**Background**

University laboratories and robot football teams need a small bipedal humanoid robot for work on walking, handling and vision. It has two legs, two arms with grippers, and a head with stereo sight that turns and nods. Each team runs its own robots and repairs them between sessions, at a bench and with hand tools. The robots fall often.

**Goals**

- Walk at 0.8 m/s on flat indoor floors, sidestep, and turn on the spot.
- Carry 100 N of equipment on the trunk while standing on both feet.
- Lift 0.5 kg in each gripper with the arm level. Reach at least 230 mm from shoulder to fingertip.
- Look 80° to each side and 45° down.
- Run for 1.5 hours at an average of 60 W.
- Let a damaged joint drive or lead be changed on the bench, from few kinds of spare.

**Constraints**

- 150 robots a year.
- Standing height below 750 mm; mass below 13.5 kg, so that one person can lift it.
- Nominal supply 21.6 V, to suit the teams' chargers. The battery must come out with one hand tool.
- HDMI, USB A and USB C sockets must be reachable from outside with the robot closed.
- A stop control within reach of a person behind the robot must cut motor power within 0.1 s and leave the computer running. Nothing may move when it is released.
- Dry indoor use, on hard floors and artificial turf.
- The maker is a machine shop that also assembles electronics. Its mills have three axes, and it can look after moulds for no more than two different parts.

# The design

**What the legs have to hold**

I start with the loads, because they set the drives. I allow 12 kg for the robot, or 118 N; with the equipment that makes 218 N. Standing on both feet, each leg carries 109 N. On one foot without equipment, a hip has to hold up everything but its own leg: about 9.6 kg at 99 mm, or 9.3 N m. Leaning onto the toe, 97 mm ahead of the ankle, costs 118 N × 0.097 m = 11.4 N m. A leg held out level is about 2.4 kg at 0.195 m, or 4.6 N m.

So a leg joint needs a peak well over 11 N m, but, hip roll apart, much less for most of the time. I set 16 N m peak and 4 N m rated. For speed, 0.8 m/s over a 325 mm hip height is 141°/s on average. A smooth swing peaks at about 1.6 times that, so 360°/s leaves the hips room.

**A drive on every axis**

Placing and turning a foot freely takes six axes a leg. Four axes an arm plus a wrist and a gripper make six more, and the head has two: 26 in all. I could put the motors high in the thigh and drive knee and ankle by rods or belts, which would lighten the swinging foot. But every rod end and belt is one more thing to wear, adjust and stock. I put each drive on the axis that it turns, and accept heavier shins and feet.

One drive size everywhere would be simplest to stock. Using the leg's motor, gears and output bearing in the arms would add about 61 g at each of eight joints, half a kilogram in all. I settle on three kinds: twelve leg modules, 50 mm square and 45 mm long; eight arm modules, 44 mm square and 41 mm long; and six bought 35 mm servos for wrists, grippers and neck.

The leg module has two planetary stages, each with a 12-tooth sun in a 60-tooth ring: 6 × 6 = 36:1. The motor then gives 16 / 36 = 0.44 N m before losses and turns at 2,160 rpm. I buy it as a frameless outer-rotor kit, 44 × 8 mm. The arm's first stage is 5:1, for 30:1 overall, 10 N m peak and 720°/s. A crossed-roller bearing carries each output, since one such bearing takes tilting as well as radial load; two spaced ball bearings would lengthen the case. Each module has its own driver board and reads both rotor and output angle, so it is a complete spare.

**Crossing axes at hip and ankle**

The two hip pitch modules lie back to back between the pelvis plate and the torso floor. Each turns a saddle that carries the roll module crosswise, and both axes cross 79 mm from the middle. The thigh's yaw module hangs below. Thigh and shin are 139 and 137 mm long.

At the ankle, a roll module under the pitch module would lift the ankle to more than 80 mm above the floor. I lay it ahead of the ankle instead. The axes cross 49 mm up, and the foot gets a tall toe cap. A heel post with a second bearing supports the back of the roll axis.

**Forks that can be put together**

Hip roll, knee, ankle pitch, shoulder roll and elbow sit in forks, with the drive in one cheek and an idler ball bearing in the other. A one-piece fork fails at assembly: at the knee the cheeks stand 50 mm apart, while the output's pilot and the idler journal reach 2 and 4 mm into them. So each fork has two loose cheeks, located by 3 mm dowels and closed over the module from the sides. The idler's outer ring can slide in its seat, so the cheeks don't load the two bearings against each other.

These are mostly flat parts in 6061-T6 that a three-axis mill makes in two holdings, with edge holes drilled in jigs. Leg cheeks are 5 mm thick and arm cheeks 4 mm. The shin is a milled bar between two 7075-T6 plates. Where an end pocket leaves only a U section, 16 N m gives 16,000 / 465 = 34 MPa, about a third of the 97 MPa fatigue strength of the bar's 6061-T6.

**Two moulds, and where they go**

The foot cover fits both feet, and one yoke cover shape serves four places. They get the two moulds, in PC-ABS with 1° of draft. Most other covers would use a mould 150 or 300 times a year, and many are handed. They are printed in PA12 powder, generally with 2 mm walls and 2.5 mm on the torso, and need no draft.

**Arms, hands and head**

Shoulder to fingertip is 108 + 95.5 + 60 = 263.5 mm. The payload alone asks 4.9 N × 0.259 m = 1.27 N m of the shoulder; with the arm's own weight I estimate 2.5 N m. At the gripper, the rated 0.8 N m gives 14.5 N at 55 mm. With friction of 0.3 on both sides that holds 8.7 N, against the 4.9 N needed.

**Power and leads**

Six 21700 cells in series give 21.6 V and 97 Wh. The pack slides into a tray behind the chest panel, which hooks in at the top and has two M2 screws below. Each limb is one chain of power and CAN, with a separate lead from module to module. Where a lead crosses a joint, or two together, it has a slack loop that is held at both ends. A star of separate leads from the trunk would take five across every hip.

The stop button sits on the nape. A single motor switch that failed closed would defeat it, so two stand in series on the motor rail, each with its own contact in the button. The computer's converter stays on. At each start the power board closes one switch at a time, and closes both only if the rail has stayed dead. The drivers start with their bridges off.

No axis has a brake, so a stopped robot goes limp. A person can hold it, or hang it up, by a rubber strap handle on the back, which stands 26 mm clear of the shell. Its two 12 mm posts are screwed to the back rib from inside and pass through the shell. With the robot held upright, the hand pulls on the strap 71.5 mm from the rib, so each post bears half of the 118 N at that lever, or 4.2 N m. Over the post's 6 mm radius, that pulls its one M4 screw with 4,200 / 6 = 700 N, against a usual preload of about 3,000 N. Hung by the handle, the robot leans forward.

**Order of building and repair**

Modules are built and calibrated first. Then come pelvis, legs, torso frame, arms, neck and head, and last the torso shells, the handle and the battery. Once its covers are off, a module comes out with its side and output screws; one in a fork also needs the fork opened at its root. Where it carries the next module on its face, the output screws lie under that one, which has to come off first. The roll modules at hip and shoulder have another catch: their plugs go in on the bench and are then trapped by the neighbouring drive's face, so changing those leads means lifting the module out.

**Check against the brief**

- Height: met, 657 mm.
- Mass: to be weighed. I budget 10.9 kg without wrists and grippers, and estimate 12 kg with them.
- Walking at 0.8 m/s, sidestepping and turning: to be tested for short spells, not met for longer ones. A hip roll drive bears 9.3 N m half the time, which heats it like a steady 9.3 × √0.5 = 6.6 N m, over its rating. The hip roll drives need forced air under their covers for (6.6 / 4)² = 2.7 times their rated heat, to be worked out and tested; a longer motor would not fit the 50 mm forks.
- 100 N standing: missed. The drives bear it near upright, but the closed trunk has no fixings for equipment, and a strap round its shells is still to be tested. The knees reach their rated 4 N m at a 37 mm lever, with the thigh leaning about 15°; deeper crouches are limited by motor temperature. On one foot with this load the hip would need about 17 N m, over its peak, so the robot must not walk with it. The torso ribs need fixings through the shells, with a switch that bars steps and deep crouches under load; both are to be worked out.
- 0.5 kg a gripper: met for lifting, with 2.5 N m against the shoulder's 10 N m peak and 8.7 N of grip against 4.9 N. Holding the arm level exceeds the shoulder's 2 N m rating, so the winding's thermistor limits the time; how long it allows is still to be measured. A level leg is limited in the same way.
- Reach: met, 263.5 mm.
- View: met, 90° to each side and, facing forward, 52° down. The chin would touch the chest at 55°. With the head turned fully to one side, it clears the top of the trunk by only a few millimetres at 45°, so the controller stops the tilt there whenever the head is turned.
- Running time: met on paper with a new battery, 97 / 60 = 1.6 hours. That is only 8% over the 1.5 asked, so a timed run must confirm it. Once the pack has lost a tenth of its capacity, it falls just short. Would the buyer take 5 Ah cells? They give 108 × 0.9 / 60 = 1.6 hours even then, but airlines must approve packs over 100 Wh, and whether such cells bear the motors' peaks is still to be checked.
- Supply and battery change: met, 21.6 V and one hex key.
- Sockets: met, all three on the back.
- Stop: each of the two switches should open in 0.1 ms, to be tested. So is the release: my driver boards start with their bridges off, but the bought servos must be shown to stay still too. Without brakes the robot goes limp, and falls unless someone has it by the handle. Catching it jerks the handle's posts harder than its weight does, and that is to be tested as well.
- Repair: partly met. Three sizes of drive serve all the axes. Each spare leg or arm module comes with both rear covers, as a fork needs the one with the idler's journal. The leads differ in length and plug exits, so they make many more kinds of spare, and the trapped ones are slow to change. All leads must come down to a few lengths and exits, to be worked out. The arm's 25 mm output bearing is ground to order, so teams should hold spares.
- Moulds: met, two.
- Milling and volume: the modules' housings have all their pockets and holes square to their faces, so three axes do. But 150 robots take 150 × 20 = 3,000 modules a year, and the machine hours for those are to be worked out.
- Falls: to be tested. The covers can be replaced singly. Nothing is sealed beyond the bearings' shields, so it stays indoors.
- Artificial turf: not shown. The flat rubber sole's grip and the gait on soft pile are to be tested. The service windows beside the driver boards are open to loose fibres and need covers, which aren't in the model yet.

**Hot hips and a bare trunk**

Air for the hip roll drives, fixings for equipment with their switch, covers for the service windows, and a shorter list of leads are still to be worked out. The model that follows has none of them, and all four hold up its release, as do the tests of the stop.

design.py (build123d, millimetres) builds the pieces and their assembly, and ends with product, the parts list, where each made piece names the folder of its shop programs. Part 1 of 4:

FILE: design.py
"""Small humanoid research robot with 26 servo axes: two legs, two arms with loop grippers, and a pan-tilt stereo head."""

import math
from bisect import bisect
from functools import cache
from itertools import accumulate
from typing import NamedTuple

from build123d import *


# Skeleton
LEG_X, HIP_Z = 79, 325
THIGH, SHIN = 139, 137  # hip to knee, knee to ankle
KNEE_Z = HIP_Z - THIGH
ANKLE_Z = KNEE_Z - SHIN
ARM_X, SHOULDER_Z, ARM_SPLAY = 140.5, 481, 2
UPPER_ARM, FOREARM = 108, 95.5  # shoulder to elbow, elbow to the jaw's pivot
TILT_Z, HEAD_Z = 584.5, 627

# Metric screws: pitch, clearance hole (ISO 273), counterbore; countersinks are 2.24 d across (ISO 10642)
PITCH = {2: 0.4, 2.5: 0.45, 3: 0.5, 4: 0.7}
CLEAR = {2: 2.4, 2.5: 2.9, 3: 3.4, 4: 4.5}
COUNTERBORE = {2: 4.3, 2.5: 5, 3: 6, 4: 8}
SINK = 2.24
TAPPING, TAPPING_PILOT, TAPPING_CLEAR, TAPPING_HEAD = 2.2, 1.7, 2.6, 4.7
FIT, PRESS, LEAD_IN = 0.03, 0.008, 0.4  # play of a pilot, interference of a bearing's seat (N6) or journal (m5), chamfer of a seat
SLIP, FLOAT = 0.01, 0.3  # an idler bearing's outer ring slides in its seat (G7), and has room along the axis
DOWEL, DOWEL_LENGTH, DOWEL_DEPTH = 3, 8, 4.5  # ISO 2338 pins at the forks' roots, in reamed holes
DOWEL_SLOT = 3.5  # where two dowels share a seam, the second stands in a slot of this length
CHANNEL_PLAY, CHANNEL_LEAD_IN = 0.05, 0.6  # on each side of a module that slides into a saddle or bracket


class Module(NamedTuple):
    """A planetary servo module. Its front face is z = 0, its output points to +z, its flat sides face y and its sockets x."""

    name: str
    side: float
    length: float
    corner: float  # radius that trims the square's corners
    stand: float  # of the output over the front face
    gear_length: float
    rib: float  # where the barrel ends and the corner ribs begin
    flute: float
    tie: float  # x and y of the four screws through the case
    screw: float
    thread: float
    inset: float  # of the side holes from each end
    across: float  # of the side holes from the middle
    face_hole: tuple
    clock: tuple  # x and y of the pin across the split
    journal: float  # bore of the output bearing
    ring: float  # outside of the ring gear
    tooth: float  # module of the gears
    first_planet: int  # teeth
    pin: float
    rotor: float
    rod: float  # length of the output encoder's rod
    bolt_circle: float
    idler: tuple  # bore, outside and width of the idler bearing
    ratio: int
    rated: float
    peak: float
    speed: float


# The modules' inner sizes and bolt patterns
LEG = Module("Leg", 50, 45, 33, 2.5, 19.5, 16.8, 3.2, 19.5, 3, 6, 6.5, 14.5, (21.5, 14), (13.5, -22), 30, 43, 0.6, 24, 4, 44, 35, 23, (10, 15, 4), 36, 4, 16, 360)
ARM = Module("Arm", 44, 41, 29, 1.5, 15.5, 14.9, 2.7, 17.5, 2.5, 4.8, 6, 13.5, (19, 12.5), (12, -19.5), 25, 38, 0.5, 22, 3, 38, 30, 19, (7, 11, 3), 30, 2, 10, 720)
COLLAR, LID, LIP = 12, 2, 1.2  # the square front of the case, the rear cover, the rim ahead of the output bearing
CROSS_ROLLER_SECTION, CROSS_ROLLER_WIDTH = 5.5, 5
SPIGOT, SPIGOT_LENGTH, OUTPUT_BOLTS = 10, 2, 6
SUN_TEETH, PLANET_TEETH, RING_TEETH = 12, 24, 60  # the arm's first stage has a sun of 15 teeth, shifted +0.5, for 5:1
RING_PILOT, RING_FLANGE, RING_RELIEF = 1.5, 2.5, 1  # the ring gear's flange is wider than the rotor
SPLIT = 0.3  # the two housings stand so far apart, so that the four screws clamp ring gear and output bearing between them
CLOCK_PIN, CLOCK_PIN_LENGTH, CLOCK_PIN_DEPTH = 2, 8, 4  # ISO 2338, pressed into the gear housing
SIDE_DOWEL = 6  # from the side holes toward the middle of the module
FRONT_SIDE_HOLE, RIB_HOLE = 18.5, (19, 4)
BARREL_SLOT = (18, 3, 1.7)  # length, width and depth of the slot behind the leg module's square front
# Measured from the module's rear face
BOARD_SEAT, MAGNET_FACE, ROD_END, BOARD_ROOM, SHAFT_END, MOTOR_FLOOR = 6.7, 8.3, 9.3, 9.7, 11, 11.2
STACK_END, HUB_END, ROTOR_END, SHAFT_TIP = 12.9, 20.9, 24, 28.5
HUB, HUB_FLAT, ROTOR_BEARING, SHAFT_NOSE, SHAFT_BORE, ROD, ROD_VENT = 14, 6.4, (5, 9, 3), 4, 2.4, 2, 1.7
ROD_ROOM = 1  # in the seat beyond the encoder's rod, an ISO 2338 pin whose length varies by 0.5 each way
ROTOR_WEB, ROTOR_HUB, ROTOR_NOSE, ROTOR_PRESS = (ROTOR_END - 1.5, ROTOR_END - 0.3), 8, 6.2, 0.012  # the bell's floor, its hub, and that hub's interference
ROTOR_RELIEF = 0.4  # the ring gear's back is hollowed over the rotor
SHAFT_FLATS = ((1.7, ROTOR_END), (2.1, ROTOR_WEB[0] - 0.3))  # distance from the axis and rear end of the flats for sun gear and rotor
BOND = 0.04  # play of a seat that is set in retaining compound
PIN_PRESS = 0.005  # of their diameter: the planets' pins are pressed through the output flange
PIN_PLAY, PIN_STAND = 0.08, 2  # their thinner tips lead them in, and clock the link
RING_KEY, RING_KEY_STAND, RING_KEY_LENGTH = 5, 1.5, 6  # two round keys on the ring gear
SHOULDER, NIP = 3, 0.1  # on the diameter, each side of the output bearing's inner ring; the collar's stand over the flange
ROTOR_MAGNET, OUTPUT_MAGNET, CUP, CUP_LENGTH = 15, 3, 4.4, 2.4
DRIVER_D, DRIVER_T, DRIVER_EDGE, DRIVER_SCREW = 38, 1.2, 11.8, 16
BRIDGE_Y, BRIDGE_PITCH, BRIDGE_PAD = -8, 5, (13, 3.5, 4)  # the row of half bridges, and the thermal pad over it
LEAD_RADIUS, PHASE_ANGLES, THERMISTOR_ANGLES, PHASE_WIRE, THERMISTOR_WIRE = 12, (250, 270, 290), (120, 135), 1, 0.5
SERVICE_WINDOW, SERVICE_SLOT = 16, (4.8, 3)  # before the programming socket; the arm's is a slot, at this distance from the rear face and of this height

# Chain sockets and plugs, XT30 (2+2), two side by side on the edge of each driver board
SOCKET, PLUG_NOSE, PLUG_GRIP = (13.6, 5.2, 8.5), 5, 6
SOCKET_PINS = ((-4.3, 1.6), (0.7, 1.6), (3.5, 0.6), (5.4, 0.6))  # place across and diameter: motor rail, return, CAN high, CAN low
SOCKET_GAP, PIN_ROW, SOCKET_RISE, HOLE_PLAY = 0.2, 2.2, 0.6, 0.3  # from the board's edge out and in, over its face; of a pin in its hole
PAIR, MOUTH = (SOCKET[0] + SOCKET_GAP) / 2, DRIVER_EDGE + SOCKET_GAP + SOCKET[2]
SOCKET_WINDOW, SOCKET_DEPTH = 2 * (SOCKET[0] + 1.5 * SOCKET_GAP), BOARD_SEAT - DRIVER_T - SOCKET_RISE

# Small bought servo of wrists, grippers and neck
SERVO, SERVO_LENGTH, SERVO_CORNER, SERVO_STAND = 35, 37, 23, 2
SERVO_OUTPUT, SERVO_BOLTS, SERVO_SPIGOT, SERVO_SOCKET = 24, 9, 6, 8
SERVO_REAR_HOLE, SERVO_FACE_HOLE, SERVO_SIDE_HOLE, SERVO_THREAD = 13.5, 14, (7, 3.5), 6
SERVO_WINDOW = (13, 5, 3)  # width, height and depth of each of its three bus sockets
SERVO_GROOVE = (10.5, 11, 1.2)  # half width and length of the panel that it outlines, and its own width
SERVO_SEAM = 0.4  # width and depth of its rear cover's seam, across both those sides

# Legs
HIP_BASE = LEG_X - LEG.side / 2 - LEG.length - LEG.stand
HIP_ARM, EAR, HIP_EAR_HOLE = 3, 2, (8, 3.5)
LEG_CHEEK, LEG_CHEEK_HALF = 5, 19
YAW_DROP = 89.5  # hip axis to the front face of the thigh's yaw module
KNEE_REACH = THIGH - YAW_DROP - LEG.stand
KNEE_BASE, KNEE_ROOT, KNEE_ROOT_HOLES, KNEE_DOWELS = 8, 4.5, (-8, 0, 8), (-15, 15)
THIGH_COVER_HOLE, KNEE_FRONT_SCREW, KNEE_SIDE_SCREW = (18, 9.5), 38, 23
SHIN_PLATE, SHIN_W, SHIN_FRONT, SHIN_BACK, SHIN_WEB = 5, 22, -10, 10, -1
SHIN_LENGTH = SHIN - LEG.side - 2 * SHIN_PLATE
LUG_W, LUG_H, LUG_HOLES, SHIN_WAIST = 15, 23, (7, 18), 7
ANKLE_IN, ANKLE_BAR, ANKLE_FRONT_HOLE, ANKLE_REAR_HOLE = 37.5, 6, 10, 6
ANKLE_OUT = ANKLE_IN + ANKLE_BAR
ROLL_FACE = -ANKLE_OUT - LEG.stand
SOLE, FOOT_PLATE, FOOT_W, TOE, HEEL = 4, 5, 70, -97, 55
TOE_RADIUS, HEEL_RADIUS, SKIRT, RIM = 7, 26, SOLE + 0.5, 19
# y, z and corner radius of the toe cap's rear edge; its foot leans, so that the mould's halves shut there at over 3 degrees
ANKLE_OPENING = [(-61.5, RIM, 11), (-64.5, 45, 0), (-64.5, 70, 6), (-51, 76, 0), (-52, 90, 0)]
TOE_OVAL = (23, 18, 28, 0.6)  # the soft swell on the toe: half width, half height, height of its middle, and its rise
FOOT_TOP = SOLE + FOOT_PLATE
POST, POST_GAP, POST_FOOT, POST_HOLE, POST_DOWEL = 7, 1, 15.5, 6.5, 12.5
RISER = ANKLE_Z - LEG.side / 2 - FOOT_TOP
RISER_DOWEL = RISER + 2 * DOWEL_DEPTH  # from the foot plate through the riser into the module
FOOT_SCREWS, FOOT_SINK = [(x, y) for x in (-27.5, 27.5) for y in (-36, 24)], 3

# Arms
SHOULDER_FACE, YOKE_BASE, YOKE_HALF, YOKE_HOLES, YOKE_DOWELS = 87, 7.5, 23, (-7, 0, 7), (-13.5, 13.5)
YOKE_REACH = ARM_X - SHOULDER_FACE - ARM.stand
ARM_CHEEK, ARM_CHEEK_HALF = 4, 17.5
SHOULDER_BASE, SHOULDER_EAR_HOLE = 9.5, (13, 5.5)
ARM_YAW_DROP = ARM.side / 2 + SHOULDER_BASE + ARM.stand
YOKE_COVER_HOLES = [(x, y) for x in (14, 28) for y in (-9.5, 9.5)]
ARM_COVER_HOLES, HOOD_HOLES, HOOD_SEAT = (17, 32), ((-7, 27), (7, 27)), 2.6
FOREARM_PLATE, FOREARM_HALF, FOREARM_WALL = 4, 20.5, 36
FOREARM_POST, FOREARM_CLIP = (-2, 8, 22), (4, 19)  # both sides and the back of the post for a lead's clip; its screw
WRIST_DROP = ARM.side / 2 + FOREARM_PLATE + SERVO_LENGTH  # elbow to the wrist servo's front face
HUB_TOP = FOREARM - WRIST_DROP - SERVO_STAND  # over the jaw's pivot, like the three below
HUB_LOW, PALM_TOP, PALM_SCREW = 18, 28, (8.5, 21.5)
PALM_PLATE, JAW_PLATE, FINGER_SPLIT, FINGER_BACK, JAW_TIP = 3, 3.5, -15, 15, (-8, -60)
JAW_STUB = 8
JAW_CLOCK = {1: 60, -1: 90}  # the angle of the first screw of the left and the right jaw
PALM_LIP = -13  # the finger's lip under the servo ends here, while it is still over 1 mm thick
PALM_HOLES, JAW_HOLES = ((-23.5, -23), (-20.5, -46)), ((16, -36), (10.5, -49.5))

# Torso frame, inside the shells
PELVIS_PLATE, PELVIS_HALF, FLOOR, RIB = 3, 20.5, 7, 4
FLOOR_Z, RIB_Y = HIP_Z + LEG.side / 2, ARM.side / 2
FLOOR_HOLES, NECK_HOLES, NECK_CLIP = (-22.5, 0, 22.5), (-7, 7), (15, 527)
HANDLE_POST, HANDLE = (12, 40), (20, 3, 30)  # diameter and length of its posts; width, thickness and rise of the strap
NECK_BASE_Z, NECK_FLOOR, NECK_TOP = 515, 6, 532
PAN_FACE = NECK_BASE_Z + NECK_FLOOR + SERVO_LENGTH
CHEST_SCREW, WAIST_SCREW = (62.5, 503), (66, 378)
BATTERY, BATTERY_Z, BATTERY_BACK = (68, 90, 47), 402, 10
TRAY_WALL, TRAY_END, TRAY_PLAY, TRAY_FLANGE = 1.5, 6, 0.5, 4
TRAY_MOUTH, TRAY_RAMP, TRAY_GUIDE, GUIDE_PLAY = 64, 4, 24, 0.15  # ribs at the tray's far end centre the battery on its plug
SOCKET_SCREW, PLUG_FLANGE, PLUG_BACK = 15, 2, 7.5
PAD, PAD_GAP = 4, 2.8  # the foam that holds the battery in, free and squeezed
POWER_BOARD, POWER_HOLES = (94, 54), (42, 21)
UPPER_BOARD, UPPER_HOLES, UPPER_Z = (90, 62), (40, 26), 473
BOARD_T, SPACER, IMU_SCREW, FAN_SCREW = 1.6, 5, 14, 16
RIB_WINDOW, BATTERY_POLES = (62, 433.5, 501), 7.2  # width, bottom and top; the pitch of an XT60 plug
BATTERY_WAY, BATTERY_TERMINAL = 4.5, (6.35, -15.5, -9.5, 8)  # its pitch, its pins and its mouths on the power board, and their height
POWER_BUTTON, STOP_BUTTON, STOP_LEAN, BUTTON_WALL = (-60, 57, 445), (0, 51.5, 519), 30, 3
PORTS_Z, PORTS_SEAT, PORT_SCREW, PORT_NOSE = 437, 65, 34, (53, 9)
PORTS = ((-18, 14, 4.6), (3, 12.5, 5.1), (20, 8.4, 2.6))  # x, width and height: HDMI type A, USB type A, USB type C

# Neck and head
NECK_PLATE, TILT_FACE, HEAD_BRACKET, HEAD_LIP = 4, 18, 3, 9
MOUNT_Z, MOUNT = 609, 3
LIP_HOLES, CAMERA_HOLES = (-8, 8), ((-20, -63), (20, -63))
MOUNT_HOLES, MOUNT_CLIP = ((-41, -48), (41, -48), (-41, 6), (41, 6)), (-34.5, -14)
LENS_X, LENS_D, FACE_Y, FACE_SEAM, FACE_POST = 31.5, 16, -82, -73, (54, 19.5)
HEAD_VENTS = ((-67, -19), (-30, 12))  # y and z on each side
LOWER_MOUTH, UPPER_MOUTH, MOUTH_LEAN = 20, 7, 20  # y where the face screws' channels open, and the mouths' outward lean

# Covers
WALL, SHELL = 2, 2.5
DRAFT, SHUT_OFF = 1, 3  # lean of the moulded foot and yoke covers
THIGH_SECTION = (37, 37.5, 3.2)  # half width, half depth, fullness
THIGH_SEAM, THIGH_HORN, TONGUE, THIGH_SCREWS = -91.6, -32.5, 22.5, ((28.6, -56), (28.6, -42))
ROLL_IN, PELVIS_SWEEP, SCREW_SLANT = 15, 35.4, 13  # the thigh's inner shoulder is scooped for the pelvis at any pitch
HIP_SWEEP, TORSO_SEAM, PANEL_GAP, PANEL_FOOT, PANEL_TAB, PANEL_SCREW = 44, 4, 3, 66, 6, (21.5, 362.5)
# x, y and corner radius of the opening over each hip; it ends where the thigh's hollow still leaves over 1 mm of wall
HIP_OPENING = [(45, 8, 0), (45, -32, 0), (48.3, -32, 1), (48.3, -51.5, 4), (57, -51.5, 6), (61.5, -37, 20), (62.5, -22, 6), (69.5, -10, 20), (69.5, 8, 0)]
PANEL_HOOK = [(-100, 443.5), (-89, 443.5), (-89, 450.5), (-91, 450.5), (-91.8, 449.7), (-91.8, 447.4), (-100, 447.4)]  # y and z
PANEL_HOOK_HALF, PANEL_SLIDE, INSERT = 9, 2.6, (3, 4)
KNEE_CAP, KNEE_BOW, ELBOW_CAP = 7, 70, 4.5  # how far each cap stands before its module; the radius across the knee's
ARM_SEAM, ARM_COVER_SCREW, SHOULDER_COLLAR, COLLAR_ENDS = -31.8, (24.6, -62), 34.5, (104, 80)
YOKE_HOOD_HALF, YOKE_HOOD_GAP, YOKE_HOOD_TOP = 21.5, 0.3, 10.5
COLLAR_SCREW, COLLAR_BOSS, COLLAR_SEATS = (42, 29), 8, (3, 7)  # the screws across the collar's seam; their pockets' floors over it, for head and tip
SHOULDER_NOTCH = (38, 5)  # in the rim of each shoulder opening: its angle over the front, and its diameter
# Rows of the lofted shells: place along the loft, two spans across it, fullness, and the height of the widest line
TORSO_HALF = [
    (0, -98, 70, 355, 529, (3.6, 4.5), 465),
    (14, -97, 70, 355, 530, (3.4, 4.5), 465),
    (26, -96, 69, 355, 538, (2.6, 4.5), 465),
    (36, -94, 68, 355, 546, (2.1, 4.5), 465),
    (44, -91, 67, 355, 546, (2.0, 4.4), 465),
    (53, -86, 65, 356, 544, (2.0, 4.1), 465),
    (64, -77, 61, 363, 539, (2.0, 3.6), 465),
    (74, -65, 53, 372, 531, (2.0, 3.2), 465),
    (82, -51, 43, 383, 520, (2.0, 2.9), 465),
    (87, -37, 31, 393, 508, (2.0, 2.7), 462),
    (91, -16, 12, 410, 484, (2.0, 2.5), 452),
]
TORSO = [(-x, *rest) for x, *rest in TORSO_HALF[:0:-1]] + TORSO_HALF
SHOULDER_DISH = ((81, -35, 465), 19, 220)  # a point on it, its turn toward the front, its radius
NECK_DISH, NECK_BLEND = ((0, -73, 628), 107), 12  # its centre and radius; the radius of its rim
ARCH = [(52.2, 350), (47, 397), (41.5, 426), (34.5, 443), (23, 452), (0, 454.5)]
HEAD = [
    (FACE_Y, -62, 62, -20, 20, 3.4),
    (-79, -68, 68, -25, 25, 3.5),
    (-73, -73, 73, -28, 28, 3.6),
    (-60, -77, 77, -30, 30, 3.6),
    (-35, -78, 78, -30, 30, 3.5),
    (-5, -76, 76, -30, 29, 3.4),
    (17, -69, 69, -29, 24, 3.1),
    (31, -58, 58, -24, 17, 2.9),
    (37, -42, 42, -16, 7, 2.6),
]
ARM_SKIN = [(-129, -30.5, 30.5, -19, 19, 3), (-122, -34.5, 34.5, -24, 24, 3), (-108, -37, 37, -27, 27, 3), (-80, -36, 36, -27.5, 27.5, 3), (-55, -34, 34, -27.5, 27.5, 3), (ARM_SEAM, -33.5, 33.5, -27.5, 27.5, 3)]
HOOD_SKIN = [(ARM_SEAM + 0.6, -33.5, 33.5, -27.5, 27.5, 3), (-10, -33.5, 33.5, -27.5, 27.5, 3), (4, -33, 33, -27.5, 27.5, 3), (15, -30, 30, -27, 27, 3), (24, -24, 24, -26, 26, 3), (30, -14, 14, -23, 23, 3), (32.5, -4, 4, -17, 17, 3)]

UP, DOWN = (Align.CENTER, Align.CENTER, Align.MIN), (Align.CENTER, Align.CENTER, Align.MAX)
X, Y, Z = Vector(1, 0, 0), Vector(0, 1, 0), Vector(0, 0, 1)
CUT, KEEP = Mode.SUBTRACT, Mode.INTERSECT
UPRIGHT = Plane(origin=(0, 0, 0), x_dir=Z, z_dir=-Y)  # lofts that run upward; their side 1 is the front
BACKWARD = Plane(origin=(0, 0, 0), x_dir=Y, z_dir=Z)  # lofts that run from front to back

# Leads, their ways, and the mouths of the sockets on each board
CHAIN_LEAD, SERVO_LEAD = 4, 3  # a twisted pair and two fine-stranded cores, of AWG 18 and of AWG 20
ARM_TIE_LEADS = {-1: CHAIN_LEAD, 1: SERVO_LEAD}  # on the upper arm's right and left cover: the lead from the shoulder, and the one to the elbow
PLUG_LEAD, HOLDER_LEAD, OUTER_LEAD = 27.2, 28.5, 32.5  # from a module's axis to a lead along its case, at a saddle's holder, and over a cover or the next plug
BOOT, BOOT_LENGTH = 5, 2  # the strain relief of a side-exit plug
# Where a lead leaves a side-exit plug, seen from the plug's back with the board below, and how far from the module's axis
PLUG_EXITS = {
    "top": (Y, HOLDER_LEAD), "long top": (Y, OUTER_LEAD), "bottom": (-Y, PLUG_LEAD),
    "left": (-X, PLUG_LEAD), "long left": (-X, OUTER_LEAD), "right": (X, PLUG_LEAD), "long right": (X, OUTER_LEAD),
}
SADDLE_NOTCH, SHIN_NOTCH, THIGH_SLOT, PALM_POCKET = (29, 7.8, 2.1), 9, (-52.8, -45.2), -23.3
HOLDER, HOLDER_SCREW, HOLDER_TIE = 2, 18, 6.5  # its plate, its screws from the middle, its ties from the saddle
TIE, TIE_WIDTH, TIE_DECK, TIE_TUNNEL, BRIDGE_LENGTH = 0.8, 2.5, 1.4, 1.2, 7
CLIP, CLIP_TAB, CLIP_WIDTH = 1.2, 2, 6
CLIP_SIZES = {CHAIN_LEAD: (3, 6.5), SERVO_LEAD: (2.5, 5.5)}  # the screw, and its distance from the lead
CAP_STRAP = (1, 15)  # from and to, along a knee or elbow
SHOULDER_OUTLET, SHOULDER_OUTLET_WAY, GROMMET = (78, 43, 447), Vector(3, 5, 1), (7, 9, 2)  # hole, flange, wall
# The power board faces backward: its x points to the robot's right
LIMB_SOCKETS = {"left leg": (-12, -27, -Y), "right leg": (12, -27, -Y), "left arm": (-47, -7, -X), "right arm": (47, -7, X)}
POWER_SOCKETS = {"stop button": (-46, 11, -X), "power button": (46, 11, X), "5 V": (-26, 26, Y), "CAN in": (0, 26, Y), "neck": (26, 26, Y)}
BUS_SOCKETS = {"CAN out": (0, -30, -Y), "USB": (25, 31, Y), "inertial unit": (44, -9, X), "waist": (-44, -9, -X), "expansion": (-44, 9, -X)}


# ---------------------------------------------------------------- features


def frame(origin, z, x=None):
    """A place with its z axis, and its x axis if that matters."""
    return Location(Plane(origin=origin, x_dir=x, z_dir=z))


def turned(place, way):
    return tuple(round(v, 6) for v in (place * Pos(way)).position - place.position)


def four(x, y):
    return [(sx * x, sy * y) for sx in (-1, 1) for sy in (-1, 1)]


def circle_of(radius, angles):
    return [(radius * math.cos(math.radians(a)), radius * math.sin(math.radians(a))) for a in angles]


def on_top(points, z):
    return [Pos(x, y, z) for x, y in points]


def beneath(points, z):
    return [frame((x, y, z), -Z) for x, y in points]


def block(x0, x1, y0, y1, z0, z1, mode=Mode.ADD):
    with Locations(((x0 + x1) / 2, (y0 + y1) / 2, (z0 + z1) / 2)):
        Box(abs(x1 - x0), abs(y1 - y0), abs(z1 - z0), mode=mode)


def disc(d, z0, z1, mode=Mode.ADD):
    with Locations((0, 0, min(z0, z1))):
        Cylinder(d / 2, abs(z1 - z0), align=UP, mode=mode)


def drilled(places, d, depth):
    with Locations(*places):
        Cylinder(d / 2, depth, align=DOWN, mode=CUT)


def tapped(places, d, depth):
    """Blind threads, with the tap drill's run-out under them."""
    drilled(places, d, depth)
    drilled(places, d - PITCH[d], depth + 2 * PITCH[d])


def dowelled(places):
    drilled(places, DOWEL, DOWEL_DEPTH + 0.5)


def countersunk(places, d, depth):
    drilled(places, CLEAR[d], depth)
    with Locations(*places):
        Cone(CLEAR[d] / 2, SINK * d / 2, (SINK * d - CLEAR[d]) / 2, align=DOWN, mode=CUT)


def recessed(seats, clear, head, depth, above):
    """Screw holes under the seats of their heads, and room for the heads above."""
    drilled(seats, clear, depth)
    with Locations(*seats):
        Cylinder(head / 2, above, align=UP, mode=CUT)


def seat(place, d, depth):
    """A bore that fits, with its lead-in."""
    drilled([place], d, depth)
    with Locations(place):
        Cone(d / 2, d / 2 + LEAD_IN, LEAD_IN, align=DOWN, mode=CUT)


def channel_lead_in(inside, top, length, section=Plane.YZ):
    """Chamfers the mouth of a channel that runs along the section's normal."""
    mouth = symmetric([(inside, top - CHANNEL_LEAD_IN), (inside + CHANNEL_LEAD_IN, top)])
    prism(rounded_outline(mouth, 0), section, -length, length, CUT)


def dowel_pair(dowels, depth):
    """Seats for two dowels: a hole, and a slot that points at it."""
    hole, slot = dowels
    along = (slot.position - hole.position).normalized()
    drilled([hole], DOWEL, depth)
    with BuildSketch() as outline:
        SlotOverall(DOWEL_SLOT, DOWEL)
    prism(outline.sketch, Plane(frame(slot.position, turned(slot, Z), along)), -depth, 0, CUT)


def stub(place, d, length):
    """A spigot that fits, with its lead-in."""
    with Locations(place):
        Cylinder(d / 2, length - LEAD_IN, align=UP)
    with Locations(place * Pos(0, 0, length - LEAD_IN)):
        Cone(d / 2, d / 2 - LEAD_IN, LEAD_IN, align=UP)


def pillars(places, d, length, mode=Mode.ADD):
    with Locations(*places):
        Cylinder(d / 2, length, align=UP, mode=mode)


def rounded_outline(points, radius):
    """A polygon whose corners are rounded by radius, or by a third number of their own."""
    with BuildSketch() as outline:
        Polygon(*[p[:2] for p in points], align=None)
        for x, y, *own in points:
            if r := own[0] if own else radius:
                fillet(outline.vertices().sort_by_distance((x, y, 0))[0], r)
    return outline.sketch


def symmetric(half):
    """The points of an outline from those on its right side."""
    return [*half, *[(-x, *rest) for x, *rest in half[::-1] if x]]


def prism(outline, plane, start, end, mode=Mode.ADD):
    """An outline in a plane, extruded from start to end along the plane's normal."""
    extrude(plane.offset(start) * outline, end - start, dir=plane.z_dir, mode=mode)


def oblong(w, h, r, x=0, y=0):
    with BuildSketch() as outline:
        with Locations((x, y)):
            RectangleRounded(w, h, r)
    return outline.sketch


def tie_place(at, along, out):
    """Its origin is on a lead, z runs along that lead, and x points away from the wall."""
    along = Vector(along).normalized()
    return frame(at, along, Vector(out) - along * along.dot(Vector(out)))


def tie_bridges(places, d, foot=1):
    """A lead lies on each, and a cable tie passes under it."""
    with Locations(*places):
        block(-d / 2 - TIE_DECK - TIE_TUNNEL - foot, -d / 2, -d / 2, d / 2, -BRIDGE_LENGTH / 2, BRIDGE_LENGTH / 2)
        block(-d / 2 - TIE_DECK - TIE_TUNNEL, -d / 2 - TIE_DECK, -d, d, -TIE_WIDTH / 2 - 0.3, TIE_WIDTH / 2 + 0.3, CUT)


def tie_height(d):
    return d / 2 + TIE_DECK + TIE_TUNNEL


# ---------------------------------------------------------------- lofted skins


def section(x, y0, y1, z0, z1, n, mid, side):
    """The outline across X at x: y0 to y1 wide at height mid, z0 to z1 high. n: 2 an ellipse, 3 full, 6 nearly square; (above, below) if they differ."""
    y, half, edges = (y0 + y1) / 2, (y1 - y0) / 2, []
    for high, power in zip((z1 - mid, z0 - mid), n if isinstance(n, tuple) else (n, n)):
        turns = [k * math.pi / 400 for k in range(401)]
        rise = [abs(math.sin(t)) ** (2 / power) if 0 < k < 400 else 0 for k, t in enumerate(turns)]
        fine = [Vector(x, y + half * math.copysign(abs(math.cos(t)) ** (2 / power), math.cos(t)), mid + high * r) for t, r in zip(turns, rise)]
        run = [0, *accumulate((b - a).length for a, b in zip(fine, fine[1:]))]
        spots = [(bisect(run, s := run[-1] * k / 12) - 1, s) for k in range(1, 12)]
        points = [fine[0], *(fine[i] + (fine[i + 1] - fine[i]) * ((s - run[i]) / (run[i + 1] - run[i])) for i, s in spots), fine[-1]]
        ways = [Vector(0, 0, way * high).normalized() * (run[-1] / 12) for way in (1, -1)]
        edges.append(Edge.make_spline(points, ways, parameters=list(range(13)), scale=False))
    return Wire([edges[side < 0], Edge.make_line((x, y0, mid), (x, y1, mid))] if side else edges)


def even(rows, count):
    """Rows at even steps, on curves that pass through the given ones and never overshoot them."""
    flat = [(*r[:5], *(r[5] if isinstance(r[5], tuple) else (r[5], r[5])), r[6]) for r in rows]
    steps = [math.hypot(b[0] - a[0], max(abs(v - u) for u, v in zip(a[1:5], b[1:5]))) for a, b in zip(flat, flat[1:])]
    rates = [[(v - u) / h for u, v in zip(a, b)] for a, b, h in zip(flat, flat[1:], steps)]
    slopes = [rates[0], *([2 * p * q / (p + q) if p * q > 0 else 0 for p, q in zip(a, b)] for a, b in zip(rates, rates[1:])), rates[-1]]
    out = []
    for i in range(count):
        s, k = i * sum(steps) / (count - 1), 0
        while k < len(steps) - 1 and s > steps[k]:
            s, k = s - steps[k], k + 1
        t, h = s / steps[k], steps[k]
        r = [(1 + 2 * t) * (1 - t) ** 2 * a + t * (1 - t) ** 2 * h * p + t * t * (3 - 2 * t) * b + t * t * (t - 1) * h * q for a, b, p, q in zip(flat[k], flat[k + 1], slopes[k], slopes[k + 1])]
        out.append((*r[:5], (r[5], r[6]), r[7]))
    return out


def skin(rows, wall=0.0, at=Plane.XY, count=15):
    """A smooth solid with flat ends along X through rows (x, y0, y1, z0, z1, n, mid). With a wall: the room inside it."""
    rows = even([(*r[:6], r[6] if len(r) > 6 else (r[3] + r[4]) / 2) for r in rows], count)
    if wall:
        inner, first, last = [], rows[0][0] + wall, rows[-1][0] - wall
        for k, r in enumerate(rows):
            a, b = rows[max(k - 1, 0)], rows[min(k + 1, count - 1)]
            slopes = [(b[i] - a[i]) / (b[0] - a[0]) for i in range(1, 5)]
            flare = (slopes[1] - slopes[0] + slopes[3] - slopes[2]) / 4
            shift = wall * flare / math.hypot(1, flare)
            spans = [r[i + 1] + s * shift + wall * math.hypot(1, s) * (-1 if i % 2 else 1) for i, s in enumerate(slopes)]
            inner.append((r[0] + shift, *spans, *r[5:]))
        rows = [(first, *inner[0][1:]), *[r for r in inner[1:-1] if first < r[0] < last], (last, *inner[-1][1:])]
    return Solid.make_loft([at * section(*r, 0) for r in rows])


def column(half_width, half_depth, n, z0, z1, side=0):
    """An upright solid of one rounded section; side 1 is its front half."""
    return Solid.extrude(UPRIGHT * Face(section(z0, -half_width, half_width, -half_depth, half_depth, n, 0, side)), Z * (z1 - z0))


# ---------------------------------------------------------------- servo modules


def side_holes(m):
    """Across and along a flat side of a module, from the middle of that side."""
    return four(m.across, m.length / 2 - m.inset)


def output_holes(m):
    return circle_of(m.bolt_circle / 2, range(0, 360, 360 // OUTPUT_BOLTS))


def planet_pins(m):
    return circle_of(m.tooth * (SUN_TEETH + PLANET_TEETH) / 2, (90, 210, 330))


def stator_leads():
    """Place and diameter of the three phase wires and the thermistor's two."""
    return [(at, d) for angles, d in ((PHASE_ANGLES, PHASE_WIRE), (THERMISTOR_ANGLES, THERMISTOR_WIRE)) for at in circle_of(LEAD_RADIUS, angles)]


def ring_keys(m):
    return circle_of(m.ring / 2 + RING_KEY_STAND - RING_KEY / 2, (90, 270))


def rear(m, distance):
    return distance - m.length


def case_outline(m, barrel=False):
    """The square with its trimmed corners, or the barrel between the two ribbed flat sides."""
    with BuildSketch() as outline:
        if barrel:
            Circle(m.side / 2 - 0.2)
            with GridLocations(0, m.side / 2 + m.rib, 1, 2):
                Rectangle(m.side, m.side / 2 - m.rib)
            fillet([v for v in outline.vertices() if abs(abs(v.Y) - m.rib) < 0.01 and abs(v.X) < m.side / 2 - 1], m.flute)
        else:
            Rectangle(m.side, m.side)
        Circle(m.corner, mode=KEEP)
    return outline.sketch


def flat_side_places(m, z):
    return [frame((x, y, z), Y * y) for x, y in four(m.across, m.side / 2)]


def cheek_dowels(m):
    """In both flat sides of the motor housing."""
    return flat_side_places(m, rear(m, m.inset + SIDE_DOWEL))


def riser_dowels():
    """In one flat side of the leg's gear housing."""
    return [place for place in flat_side_places(LEG, -LEG.inset - SIDE_DOWEL) if place.position.Y > 0]


def service_slot():
    return frame((-ARM.side / 2, 0, rear(ARM, SERVICE_SLOT[0])), -X, Y)


def barrel_slot():
    return frame((-LEG.side / 2, 0, -COLLAR - BARREL_SLOT[1] / 2), -X, Y)


def gear_housing(m):
    outside, back, step = cross_roller(m)[1], SPLIT - m.gear_length, SPLIT - LIP - CROSS_ROLLER_WIDTH
    with BuildPart() as part:
        prism(case_outline(m), Plane.XY, -COLLAR, 0)
        prism(case_outline(m, barrel=True), Plane.XY, back, -COLLAR)
        disc(outside - 3, 0, -LIP, CUT)
        seat(frame((0, 0, back), -Z), m.ring, step - back)
        seat(frame((0, 0, step), -Z), outside - PRESS, -LIP - step)
        drilled(beneath(ring_keys(m), back), RING_KEY, RING_KEY_LENGTH)
        drilled(beneath([m.clock], back), CLOCK_PIN, CLOCK_PIN_DEPTH + 0.5)
        tapped(beneath(four(m.tie, m.tie), back), 2.5, 6)
        tapped(on_top(four(*m.face_hole), 0), 2.5, 4.8)
        tapped(flat_side_places(m, -m.inset), m.screw, m.thread)
        if m is LEG:
            tapped([frame((x, y, -m.inset), X * x) for x, y in four(m.side / 2, FRONT_SIDE_HOLE)], 3, 5)
            dowel_pair(riser_dowels(), DOWEL_DEPTH + 0.5)
    return part.part


def motor_housing(m):
    front, back = -m.gear_length, rear(m, LID)
    with BuildPart() as part:
        prism(case_outline(m, barrel=True), Plane.XY, back, front)
        if m is ARM:
            prism(case_outline(m), Plane.XY, back, rear(m, MOTOR_FLOOR))
        disc(m.rotor + 1.2, front, rear(m, MOTOR_FLOOR), CUT)
        seat(Pos(0, 0, front), m.rotor + RING_FLANGE + FIT, RING_PILOT)
        disc(HUB + 2, rear(m, MOTOR_FLOOR), rear(m, STACK_END))
        stub(Pos(0, 0, rear(m, STACK_END)), HUB, HUB_END - STACK_END)
        block(HUB_FLAT, HUB, -HUB / 2, HUB / 2, rear(m, STACK_END), rear(m, HUB_END), CUT)
        seat(Pos(0, 0, rear(m, HUB_END)), ROTOR_BEARING[1] - PRESS, HUB_END - STACK_END)
        disc(ROTOR_BEARING[1] - 1.2, back, front, CUT)
        disc(DRIVER_D + 1, back, rear(m, BOARD_SEAT), CUT)
        with BuildSketch(Plane.XY.offset(rear(m, BOARD_SEAT))) as room:
            Circle(DRIVER_D / 2 + 0.1)
            Rectangle(m.side, SOCKET_WINDOW, mode=KEEP)
            fillet(room.vertices(), 3.2)
        extrude(amount=BOARD_ROOM - BOARD_SEAT, mode=CUT)
        block(0, m.side, -SOCKET_WINDOW / 2, SOCKET_WINDOW / 2, back, rear(m, BOARD_ROOM), CUT)
        if m is LEG:
            block(-m.side, 0, -SERVICE_WINDOW / 2, SERVICE_WINDOW / 2, back, rear(m, BOARD_SEAT), CUT)
            drilled([frame((-m.side / 2, s * RIB_HOLE[0], rear(m, RIB_HOLE[1])), -X) for s in (-1, 1)], 1.5, 2.5)
        else:
            with BuildSketch(service_slot()):
                SlotOverall(SERVICE_WINDOW, SERVICE_SLOT[1])
            extrude(amount=-m.side / 4, mode=CUT)
        seat(Pos(*m.clock, front), CLOCK_PIN + FIT, CLOCK_PIN_LENGTH - CLOCK_PIN_DEPTH + 0.5)
        dowelled(cheek_dowels(m))
        drilled(beneath([(0, -DRIVER_SCREW), (0, DRIVER_SCREW)], rear(m, BOARD_SEAT)), 2, MOTOR_FLOOR - BOARD_SEAT)
        drilled(on_top([at for at, _ in stator_leads()], rear(m, MOTOR_FLOOR)), 2.2, MOTOR_FLOOR - BOARD_ROOM)
        drilled(on_top(four(m.tie, m.tie), front), CLEAR[2.5], front - back)
        tapped(flat_side_places(m, rear(m, m.inset)), m.screw, m.thread)
    return part.part


def rear_cover(m, idler=False):
    """Its inner face is z = 0. The idler cover has a pilot ring, the journal for a fork's second bearing, and a notch that the plugs lift out through."""
    with BuildPart() as part:
        prism(case_outline(m), Plane.XY, 0, LID)
        countersunk(on_top(four(m.tie, m.tie), LID), 2.5, LID)
        if idler:
            disc(DRIVER_D + 1 - FIT, 0, -0.8)
            disc(DRIVER_D - 2, 0, -0.8, CUT)
            block(0, m.side, -SOCKET_WINDOW / 2, SOCKET_WINDOW / 2, 0, -0.8, CUT)
            prism(oblong(20, SADDLE_NOTCH[0], SADDLE_NOTCH[2], MOUTH + 9.8), Plane.XY, 0, LID, CUT)
            disc(m.idler[0] + 1.6, LID, LID + m.stand)
            stub(Pos(0, 0, LID + m.stand), m.idler[0] + PRESS, m.idler[2])
    return part.part


def output_flange(m):
    """The encoder's rod is pressed in from behind to a set height, by a gauge that lands on the back face; it never reaches the step in the vent hole."""
    back, face = -LIP - CROSS_ROLLER_WIDTH, m.stand - NIP
    with BuildPart() as part:
        disc(m.journal + SHOULDER, back - 1, back)
        stub(Pos(0, 0, back), m.journal + PRESS, face - back)
        stub(Pos(0, 0, face), SPIGOT - FIT, SPIGOT_LENGTH + NIP)
        tapped(on_top(output_holes(m), face), m.screw, m.thread + 1 - NIP)
        drilled(on_top(planet_pins(m), face), m.pin, face - back + 1)
        disc(ROD, back - 1, rear(m, ROD_END + m.rod + ROD_ROOM), CUT)
        disc(ROD_VENT, back - 1, m.stand + SPIGOT_LENGTH, CUT)
    return part.part


def output_collar(m):
    """Stands on the output bearing's inner ring and proud of the flange, so that the link's screws clamp that ring against the flange's shoulder."""
    return make_ring(m.journal + 0.1, m.journal + SHOULDER, -LIP, m.stand)


def make_leg_gear_housing():
    with BuildPart() as part:
        add(gear_housing(LEG))
        with BuildSketch(barrel_slot()):
            SlotOverall(*BARREL_SLOT[:2])
        extrude(amount=-BARREL_SLOT[2], mode=CUT)
    return part.part


def make_arm_gear_housing():
    return gear_housing(ARM)


def make_leg_motor_housing():
    return motor_housing(LEG)


def make_arm_motor_housing():
    return motor_housing(ARM)


def make_leg_rear_cover():
    return rear_cover(LEG)


def make_arm_rear_cover():
    return rear_cover(ARM)


def make_leg_idler_cover():
    return rear_cover(LEG, idler=True)


def make_arm_idler_cover():
    return rear_cover(ARM, idler=True)


def make_leg_output_flange():
    return output_flange(LEG)


def make_arm_output_flange():
    return output_flange(ARM)


def make_leg_output_collar():
    return output_collar(LEG)


def make_arm_output_collar():
    return output_collar(ARM)


def shaft_steps():
    """Diameter and end of each step of the rotor shaft, from its rear end on."""
    bore, _, width = ROTOR_BEARING
    return [(bore, STACK_END + width), (bore + 1, HUB_END - width), (bore, ROTOR_END), (SHAFT_NOSE, SHAFT_TIP)]


def make_rotor_shaft():
    """Hollow, for the rod of the output encoder. z is measured from the module's rear face."""
    with BuildPart() as part:
        start = SHAFT_END
        for d, end in shaft_steps():
            disc(d, start, end)
            start = end
        ends = part.edges().filter_by(GeomType.CIRCLE).group_by(Axis.Z)
        chamfer(ends[0] + ends[-1] + [ends[-2].sort_by(SortBy.RADIUS)[-1]], 0.2)
        for x, end in SHAFT_FLATS:
            block(x, SHAFT_NOSE, -SHAFT_NOSE, SHAFT_NOSE, end, SHAFT_TIP, CUT)
        disc(SHAFT_BORE, SHAFT_END, SHAFT_TIP, CUT)
    return part.part


def make_magnet_cup():
    """Centres the output encoder's magnet on the end of its rod. z is measured from the module's rear face."""
    with BuildPart() as part:
        disc(CUP, MAGNET_FACE, MAGNET_FACE + CUP_LENGTH)
        disc(OUTPUT_MAGNET + 0.05, MAGNET_FACE, ROD_END, CUT)
        disc(ROD + 0.05, ROD_END, MAGNET_FACE + CUP_LENGTH, CUT)
    return part.part


def driver_sockets():
    """Where each chain socket meets the board's edge, and its way. The board's x is the module's -x."""
    return [(-DRIVER_EDGE, s * PAIR, -X) for s in (1, -1)]


def socket_place(edge, thickness):
    """The middle of a chain socket's mouth, on a board."""
    x, y, way = edge
    return frame(Vector(x, y, thickness + SOCKET_RISE) + way * (SOCKET_GAP + SOCKET[2]), way, Z.cross(way))


def socket_holes(edge):
    """Place and diameter of the holes for a chain socket's pins."""
    x, y, way = edge
    return [(tuple(Vector(x, y) - way * PIN_ROW + Z.cross(way) * across)[:2], d + HOLE_PLAY) for across, d in SOCKET_PINS]


def winding_holes():
    return [((-x, y), d + HOLE_PLAY) for (x, y), d in stator_leads()]


def make_driver_board():
    with BuildPart() as part:
        disc(DRIVER_D, 0, DRIVER_T)
        block(-DRIVER_D, -DRIVER_EDGE, -DRIVER_D, DRIVER_D, 0, DRIVER_T, CUT)
        drilled(on_top([(0, -DRIVER_SCREW), (0, DRIVER_SCREW)], DRIVER_T), 2.2, DRIVER_T)
        for at, d in winding_holes() + [hole for edge in driver_sockets() for hole in socket_holes(edge)]:
            drilled(on_top([at], DRIVER_T), d, DRIVER_T)
    return part.part


# ---------------------------------------------------------------- bought parts


def make_ring(bore, outside, z0, z1, eased=None):
    """eased: the diameter whose two edges have a lead-in."""
    with BuildPart() as part:
        disc(outside, z0, z1)
        disc(bore, z0, z1, CUT)
        if eased:
            chamfer([e for e in part.edges().filter_by(GeomType.CIRCLE) if abs(2 * e.radius - eased) < 0.01], 0.2)
    return part.part


def make_inner_ring(bore, outside, width):
    return make_ring(bore, (bore + outside) / 2 - 0.3, 0, width, eased=bore)


def make_outer_ring(bore, outside, width):
    return make_ring((bore + outside) / 2 + 0.1, outside, 0, width, eased=outside)


def cross_roller(m):
    return m.journal, m.journal + 2 * CROSS_ROLLER_SECTION, CROSS_ROLLER_WIDTH


def make_stator(m):
    """Twelve wound teeth, their leads and a thermistor; the flat in its bore clocks them. z is measured from the module's rear face."""
    outside, stack, tip = m.rotor - 5, HUB_END - STACK_END, BOARD_SEAT - DRIVER_T - 0.8
    with BuildPart() as part:
        disc(outside, STACK_END, HUB_END)
        prism(flatted_bore(HUB, HUB_FLAT), Plane.XY, STACK_END, HUB_END, CUT)
        with Locations((0, 0, STACK_END + stack / 2)):
            with PolarLocations(outside / 2, 12, 15):
                Box(3, 1.2, stack, mode=CUT)
            with PolarLocations(outside / 4 + 3.7, 12):
                Box(outside / 2 - 10.6, 4, stack + 2.4)
        for at, d in stator_leads():
            pillars(on_top([at], tip), d, STACK_END - tip)
    return part.part


def flatted_bore(d, flat):
    with BuildSketch() as bore:
        Circle((d + BOND) / 2)
        with Locations((flat + BOND / 2, 0)):
            Rectangle(d, d, align=(Align.MIN, Align.CENTER), mode=CUT)
    return bore.sketch


def make_rotor(m):
    """A steel cup with its ring of sixteen magnets. Its hub is pressed home against the front bearing's inner ring, which the shaft's collar backs;
    the flat only drives. z is measured from the module's rear face."""
    bore, flat = ROTOR_BEARING[0], SHAFT_FLATS[1][0] + BOND / 2
    with BuildPart() as part:
        disc(m.rotor, STACK_END - 0.5, ROTOR_WEB[1])
        disc(m.rotor - 2, STACK_END - 0.5, ROTOR_WEB[0], CUT)
        disc(m.rotor - 2, STACK_END - 0.5, HUB_END + 0.5)
        disc(m.rotor - 4.4, STACK_END - 0.5, HUB_END + 0.5, CUT)
        disc(ROTOR_HUB, HUB_END + 0.5, ROTOR_END)
        disc(ROTOR_NOSE, HUB_END, HUB_END + 0.5)
        disc(bore - ROTOR_PRESS, HUB_END, ROTOR_END, CUT)
        block(flat, bore / 2, -bore / 2, bore / 2, ROTOR_WEB[0], ROTOR_END)
    return part.part


def make_rotor_magnet():
    """Eight poles, whose field cancels on the axis, where the output's sensor lies. z is measured from the module's rear face."""
    with BuildPart() as part:
        disc(ROTOR_MAGNET, MAGNET_FACE, ROD_END)
        disc(ROTOR_BEARING[0] + 1.6, ROD_END, STACK_END)
        disc(ROTOR_BEARING[0] + BOND, MAGNET_FACE, STACK_END, CUT)
    return part.part


def make_ring_gear(m):
    """The motor housing bears on the rim of its flange, and its front on the output bearing's outer ring; the teeth stand back from the inner ring and the rotor."""
    back, front = -m.gear_length - RING_PILOT, -LIP - CROSS_ROLLER_WIDTH
    with BuildPart() as part:
        disc(m.ring + FIT, back, front)
        disc(m.rotor + RING_FLANGE, back, -m.gear_length)
        pillars(on_top(ring_keys(m), -m.gear_length), RING_KEY - BOND, RING_KEY_LENGTH - SPLIT)
        disc(m.rotor + 1.2, back, back + ROTOR_RELIEF, CUT)
        disc(m.tooth * RING_TEETH, back, front, CUT)
        disc(cross_roller(m)[1] - SHOULDER, front - RING_RELIEF, front, CUT)
    return part.part


def make_sun_gear(m):
    back, front = rear(m, ROTOR_END), rear(m, SHAFT_TIP)
    with BuildPart() as part:
        disc(m.tooth * (RING_TEETH - 2 * m.first_planet), back, front)
        prism(flatted_bore(SHAFT_NOSE, SHAFT_FLATS[0][0]), Plane.XY, back, front, CUT)
    return part.part


def make_planet_carrier(m):
    """Both stages of planets, the second sun, and the three hardened pins that are pressed through the output flange."""
    # The gears are drawn at their working pitch circles
    flange, plate, last = -LIP - CROSS_ROLLER_WIDTH - 1, rear(m, SHAFT_TIP + 0.5), rear(m, ROTOR_END + 0.3)
    first_stage = circle_of(m.tooth * (RING_TEETH - m.first_planet) / 2, (90, 210, 330))
    tight, taper = m.pin * (1 + PIN_PRESS), m.stand - NIP - 0.5
    with BuildPart() as part:
        disc(m.journal - 2, plate, plate + 1)
        disc(m.tooth * SUN_TEETH - 0.2, plate + 1, flange - 0.3)
        disc(SHAFT_BORE, plate, flange, CUT)
        pillars(on_top(planet_pins(m), plate + 1), m.tooth * PLANET_TEETH - 0.2, flange - plate - 1)
        pillars(on_top(first_stage, last), m.tooth * m.first_planet - 0.2, plate - 0.5 - last)
        pillars(on_top(planet_pins(m), last), tight, taper - last)
        with Locations(*on_top(planet_pins(m), taper)):
            Cone(tight / 2, (m.pin - PIN_PLAY) / 2, m.stand - NIP - taper, align=UP)
        for place in on_top(planet_pins(m), m.stand - NIP):
            stub(place, m.pin - PIN_PLAY, PIN_STAND + NIP)
    return part.part


def servo_output_holes():
    return circle_of(SERVO_BOLTS, (0, 120, 240))


def servo_taps():
    """Place of each tapped hole in the small servo's case."""
    across, up = SERVO_SIDE_HOLE
    sides = [frame((x, y, up - SERVO_LENGTH), Y * y) for x, y in four(across, SERVO / 2)]
    ends = beneath(four(SERVO_REAR_HOLE, SERVO_REAR_HOLE), -SERVO_LENGTH) + on_top(four(SERVO_FACE_HOLE, SERVO_FACE_HOLE), 0)
    return sides + ends

def make_servo_case():
    with BuildPart() as part:
        with BuildSketch():
            Rectangle(SERVO, SERVO)
            Circle(SERVO_CORNER, mode=KEEP)
        extrude(amount=-SERVO_LENGTH)
        pillars(on_top([(SERVO / 2 + 2, y) for y in (-10, 10)], 7 - SERVO_LENGTH), 6, SERVO_LENGTH - 7, CUT)
        disc(SERVO_OUTPUT + 0.2, 0, -6, CUT)
        with Locations((0, 0, -SERVO_SOCKET)), PolarLocations(SERVO / 2, 3, -90, 270):
            Box(2 * SERVO_WINDOW[2], *SERVO_WINDOW[:2], mode=CUT)
        half, length, groove = SERVO_GROOVE
        with BuildSketch(mode=Mode.PRIVATE) as panel:
            add(oblong(2 * (half + groove), 2 * (length + groove), 2, y=-SERVO_LENGTH))
            add(oblong(2 * half, 2 * length, 2 - groove, y=-SERVO_LENGTH), mode=CUT)
        for s in (-1, 1):
            prism(panel.sketch, Plane.XZ, s * SERVO / 2 - 1, s * SERVO / 2 + 1, CUT)
            block(-SERVO, SERVO, s * (SERVO / 2 - SERVO_SEAM), s * SERVO, length - SERVO_LENGTH, length + SERVO_SEAM - SERVO_LENGTH, CUT)
        drilled(servo_taps(), 2.5, SERVO_THREAD)
    return part.part


def make_servo_output():
    with BuildPart() as part:
        disc(SERVO_OUTPUT, -5.9, SERVO_STAND)
        stub(Pos(0, 0, SERVO_STAND), SERVO_SPIGOT - FIT, 1.5)
        drilled(on_top(servo_output_holes(), SERVO_STAND), 2.5, SERVO_THREAD)
    return part.part


def make_servo_terminator():
    """Fills a servo's spare socket, flush with the case; z = 0 is that socket's mouth. A fingernail lifts it by the groove."""
    width, height, depth = SERVO_WINDOW
    with BuildPart() as part:
        Box(width, height, depth, align=DOWN)
        block(-width / 4, width / 4, height / 2 - 1.5, height / 2 - 0.5, -1, 0, CUT)
    return part.part


def make_screw(kind, d, length):
    """Flat (ISO 10642), cap (ISO 4762) or pan-head tapping screw."""
    kind = kind.split()[-1].title()
    with BuildPart() as part:
        disc(d, 0, -length)
        if kind == "Flat":
            Cone(d / 2, SINK * d / 2, (SINK - 1) * d / 2, align=DOWN)
        top = {"Flat": 0, "Cap": d, "Tapping": 1.8}[kind]
        if top:
            disc({2: 3.8, TAPPING: 4.2, 2.5: 4.5, 3: 5.5, 4: 7}[d], 0, top)
        with BuildSketch(Plane.XY.offset(top)):
            if kind == "Tapping":
                Rectangle(2.4, 0.6)
                Rectangle(0.6, 2.4)
            else:
                RegularPolygon({2: 1.5, 2.5: 2, 3: 2.5, 4: 3}[d] / 2 - 0.25 * (kind == "Flat"), 6, major_radius=False)
        extrude(amount=-0.44 * d, mode=CUT)
    return part.part


def make_thermal_pad():
    with BuildPart() as part:
        Box(*BRIDGE_PAD, align=UP)
    return part.part


def plug_nose():
    """Two cut corners key the plug."""
    with BuildSketch() as nose:
        Rectangle(SOCKET[0] - 1.6, SOCKET[1] - 1.4)
        chamfer(nose.vertices().group_by(Axis.X)[0], 1)
    return nose.sketch


def make_chain_socket():
    """XT30 (2+2) socket with bent pins. z = 0 is its mouth, and the board lies toward -y."""
    width, height, length = SOCKET
    row = -length - SOCKET_GAP - PIN_ROW
    with BuildPart() as part:
        prism(oblong(width, height, 0.6), Plane.XY, -length, 0)
        prism(plug_nose(), Plane.XY, -PLUG_NOSE, 0, CUT)
        for x, d in SOCKET_PINS:
            block(x - d / 2 - 0.25, x + d / 2 + 0.25, -SOCKET_RISE, d / 2, row - d / 2 - 0.25, -length)
            pillars([frame((x, 0, row), -Y)], d, SOCKET_RISE + BOARD_T + 0.6)
    return part.part


def plug_exit(exit):
    """Where the lead leaves a plug, along z: at its back, or at the end of a side exit's boot."""
    if not exit:
        return Pos(0, 0, PLUG_GRIP)
    way, reach = PLUG_EXITS[exit]
    return frame(way * (SOCKET[0 if way.X else 1] / 2 + BOOT_LENGTH) + Z * (reach - MOUTH), way)


def make_chain_plug(exit=None):
    """XT30 (2+2) plug, held by its sprung pins; its lead is moulded into its back, or turned inside the moulding to leave by one side."""
    back = plug_exit(exit).position.Z + SOCKET[1] / 2 * bool(exit)
    with BuildPart() as part:
        prism(oblong(*SOCKET[:2], 0.6), Plane.XY, 0, back)
        chamfer(part.edges().group_by(Axis.Z)[-1], 0.5)
        prism(plug_nose(), Plane.XY, -PLUG_NOSE, 0)
        if exit:
            pillars([plug_exit(exit) * Pos(0, 0, -BOOT_LENGTH - 1)], BOOT, BOOT_LENGTH + 1)
    return part.part


def make_cable_tie(d):
    """Drawn tight round a lead and the deck of its bridge."""
    with BuildPart() as part:
        for grow, mode in ((TIE, Mode.ADD), (0, CUT)):
            disc(d + 2 * grow, -TIE_WIDTH / 2, TIE_WIDTH / 2, mode)
            block(-d / 2 - TIE_DECK - grow, 0, -d / 2 - grow, d / 2 + grow, -TIE_WIDTH / 2, TIE_WIDTH / 2, mode)
        block(d / 2 + TIE / 4, d / 2 + 2.4, -1.4, 1.4, -1.8, 1.8)
    return part.part


def clip_lead(d):
    """The middle of a clip's loop, in the clip's own axes."""
    return CLIP_SIZES[d][1], 0, d / 2 + CLIP


def make_cable_clamp(d):
    """A P-clip that its screw draws shut on a lead. Its origin is on the screw, and the lead runs along y."""
    screw, reach = CLIP_SIZES[d]
    loop = frame(clip_lead(d), Y) * Pos(0, 0, -CLIP_WIDTH / 2)
    with BuildPart() as part:
        block(-CLIP_WIDTH / 2, reach, -CLIP_WIDTH / 2, CLIP_WIDTH / 2, 0, CLIP_TAB)
        pillars([loop], d + 2 * CLIP - 0.1, CLIP_WIDTH)
        pillars([loop], d, CLIP_WIDTH, CUT)
        disc(screw + 0.2, 0, CLIP_TAB, CUT)
    return part.part


def make_rod(d, length):
    with BuildPart() as part:
        disc(d, 0, length)
    return part.part


def make_dowel(d, length):
    with BuildPart() as part:
        disc(d, 0, length)
        chamfer(part.edges().filter_by(GeomType.CIRCLE), d / 10)
    return part.part


def make_battery():
    """Six 21700 cells, lengthwise, and their management board in a case, with a finger grip in front and the socket behind."""
    w, length, h = BATTERY
    with BuildPart() as part:
        prism(oblong(w, h, 5), Plane.XY, 0, length)
        block(-8.2, 8.2, -4.2, 4.2, 0, 6.5, CUT)
        chamfer(part.faces().sort_by(Axis.Z)[0].edges(), 0.8)
        block(-20, 20, 4, 16, length - 6, length, CUT)
        block(-20, 20, 16, 20, length - 6, length - 1.5, CUT)
    return part.part


def make_battery_plug():
    """XT60 plug with a panel flange."""
    with BuildPart() as part:
        prism(oblong(2 * SOCKET_SCREW + 7, 12, 3), Plane.XY, -PLUG_FLANGE, 0)
        block(-8, 8, -4, 4, -PLUG_BACK, 12)
        drilled(on_top([(-SOCKET_SCREW, 0), (SOCKET_SCREW, 0)], 0), TAPPING_CLEAR, PLUG_FLANGE)
    return part.part


def make_computer():
    """Single-board computer with its finned heat sink and sockets."""
    with BuildPart() as part:
        prism(oblong(*UPPER_BOARD, 3), Plane.XY, 0, BOARD_T)
        drilled(on_top(four(*UPPER_HOLES), BOARD_T), 2.7, BOARD_T)
        block(-20, 20, -20, 20, BOARD_T, 11)
        with Locations((0, 0, 11)), GridLocations(4, 0, 7, 1):
            Box(2.4, 40, 6, align=DOWN, mode=CUT)
        drilled(on_top(four(FAN_SCREW, FAN_SCREW), 11), 2.5, 7)
        for x in (-1, 1):
            block(28 * x, 45 * x, -17, -3, BOARD_T, 9)
            block(30 * x, 45 * x, 3, 18, BOARD_T, 8)
    return part.part


def make_fan():
    with BuildPart() as part:
        prism(oblong(40, 40, 3), Plane.XY, 0, 7)
        disc(37, 0, 7, CUT)
        disc(18, 0, 6.5)
        with Locations((0, 0, 0.6)), PolarLocations(13.5, 4):
            Box(11, 2, 1.2)
        with Locations((0, 0, 4)), PolarLocations(13, 7):
            Box(9.5, 6, 0.6, rotation=(35, 0, 0))
        drilled(on_top(four(FAN_SCREW, FAN_SCREW), 7), CLEAR[2.5], 7)
    return part.part


def make_inertial_unit():
    with BuildPart() as part:
        prism(oblong(2 * IMU_SCREW + 6, 18, 2), Plane.XY, 0, 2)
        block(-10, 10, -9, 9, 2, 9)
        drilled(on_top([(-IMU_SCREW, 0), (IMU_SCREW, 0)], 2), CLEAR[2], 2)
    return part.part


def make_camera():
    """Stereo depth camera with lenses 63 mm apart. z = 0 is its underside."""
    with BuildPart() as part:
        prism(oblong(124, 30, 13, y=15), Plane.XZ, 50, 76)
        for x in (-LENS_X, LENS_X):
            stub(frame((x, -76, 15), -Y), LENS_D - 1, -FACE_Y - 76.8)
        drilled(beneath(CAMERA_HOLES, 0), 3, 6)
    return part.part


def make_power_button():
    """Latching panel button, M12 x 0.75. z = 0 is the panel's face."""
    with BuildPart() as part:
        disc(12, 0, -9)
        disc(10, -9, -16)
        disc(14, 0, 1.5)
        disc(9, 1.5, 3.5)
    return part.part


def make_stop_button():
    """Mushroom stop, M16 x 1, that latches open and is released by a twist. z = 0 is the panel's face."""
    with BuildPart() as part:
        disc(24, 8.5, 15)
        fillet(part.edges().group_by(Axis.Z)[-1], 5)
        disc(12, 4, 8.5)
        disc(19, 0, 4)
        disc(16, 0, -9)
        disc(14, -9, -20)
    return part.part


def make_panel_nut(d):
    with BuildPart() as part:
        with BuildSketch():
            RegularPolygon(d / 2 + 1, 6, major_radius=False)
            Circle(d / 2, mode=CUT)
        extrude(amount=2)
    return part.part
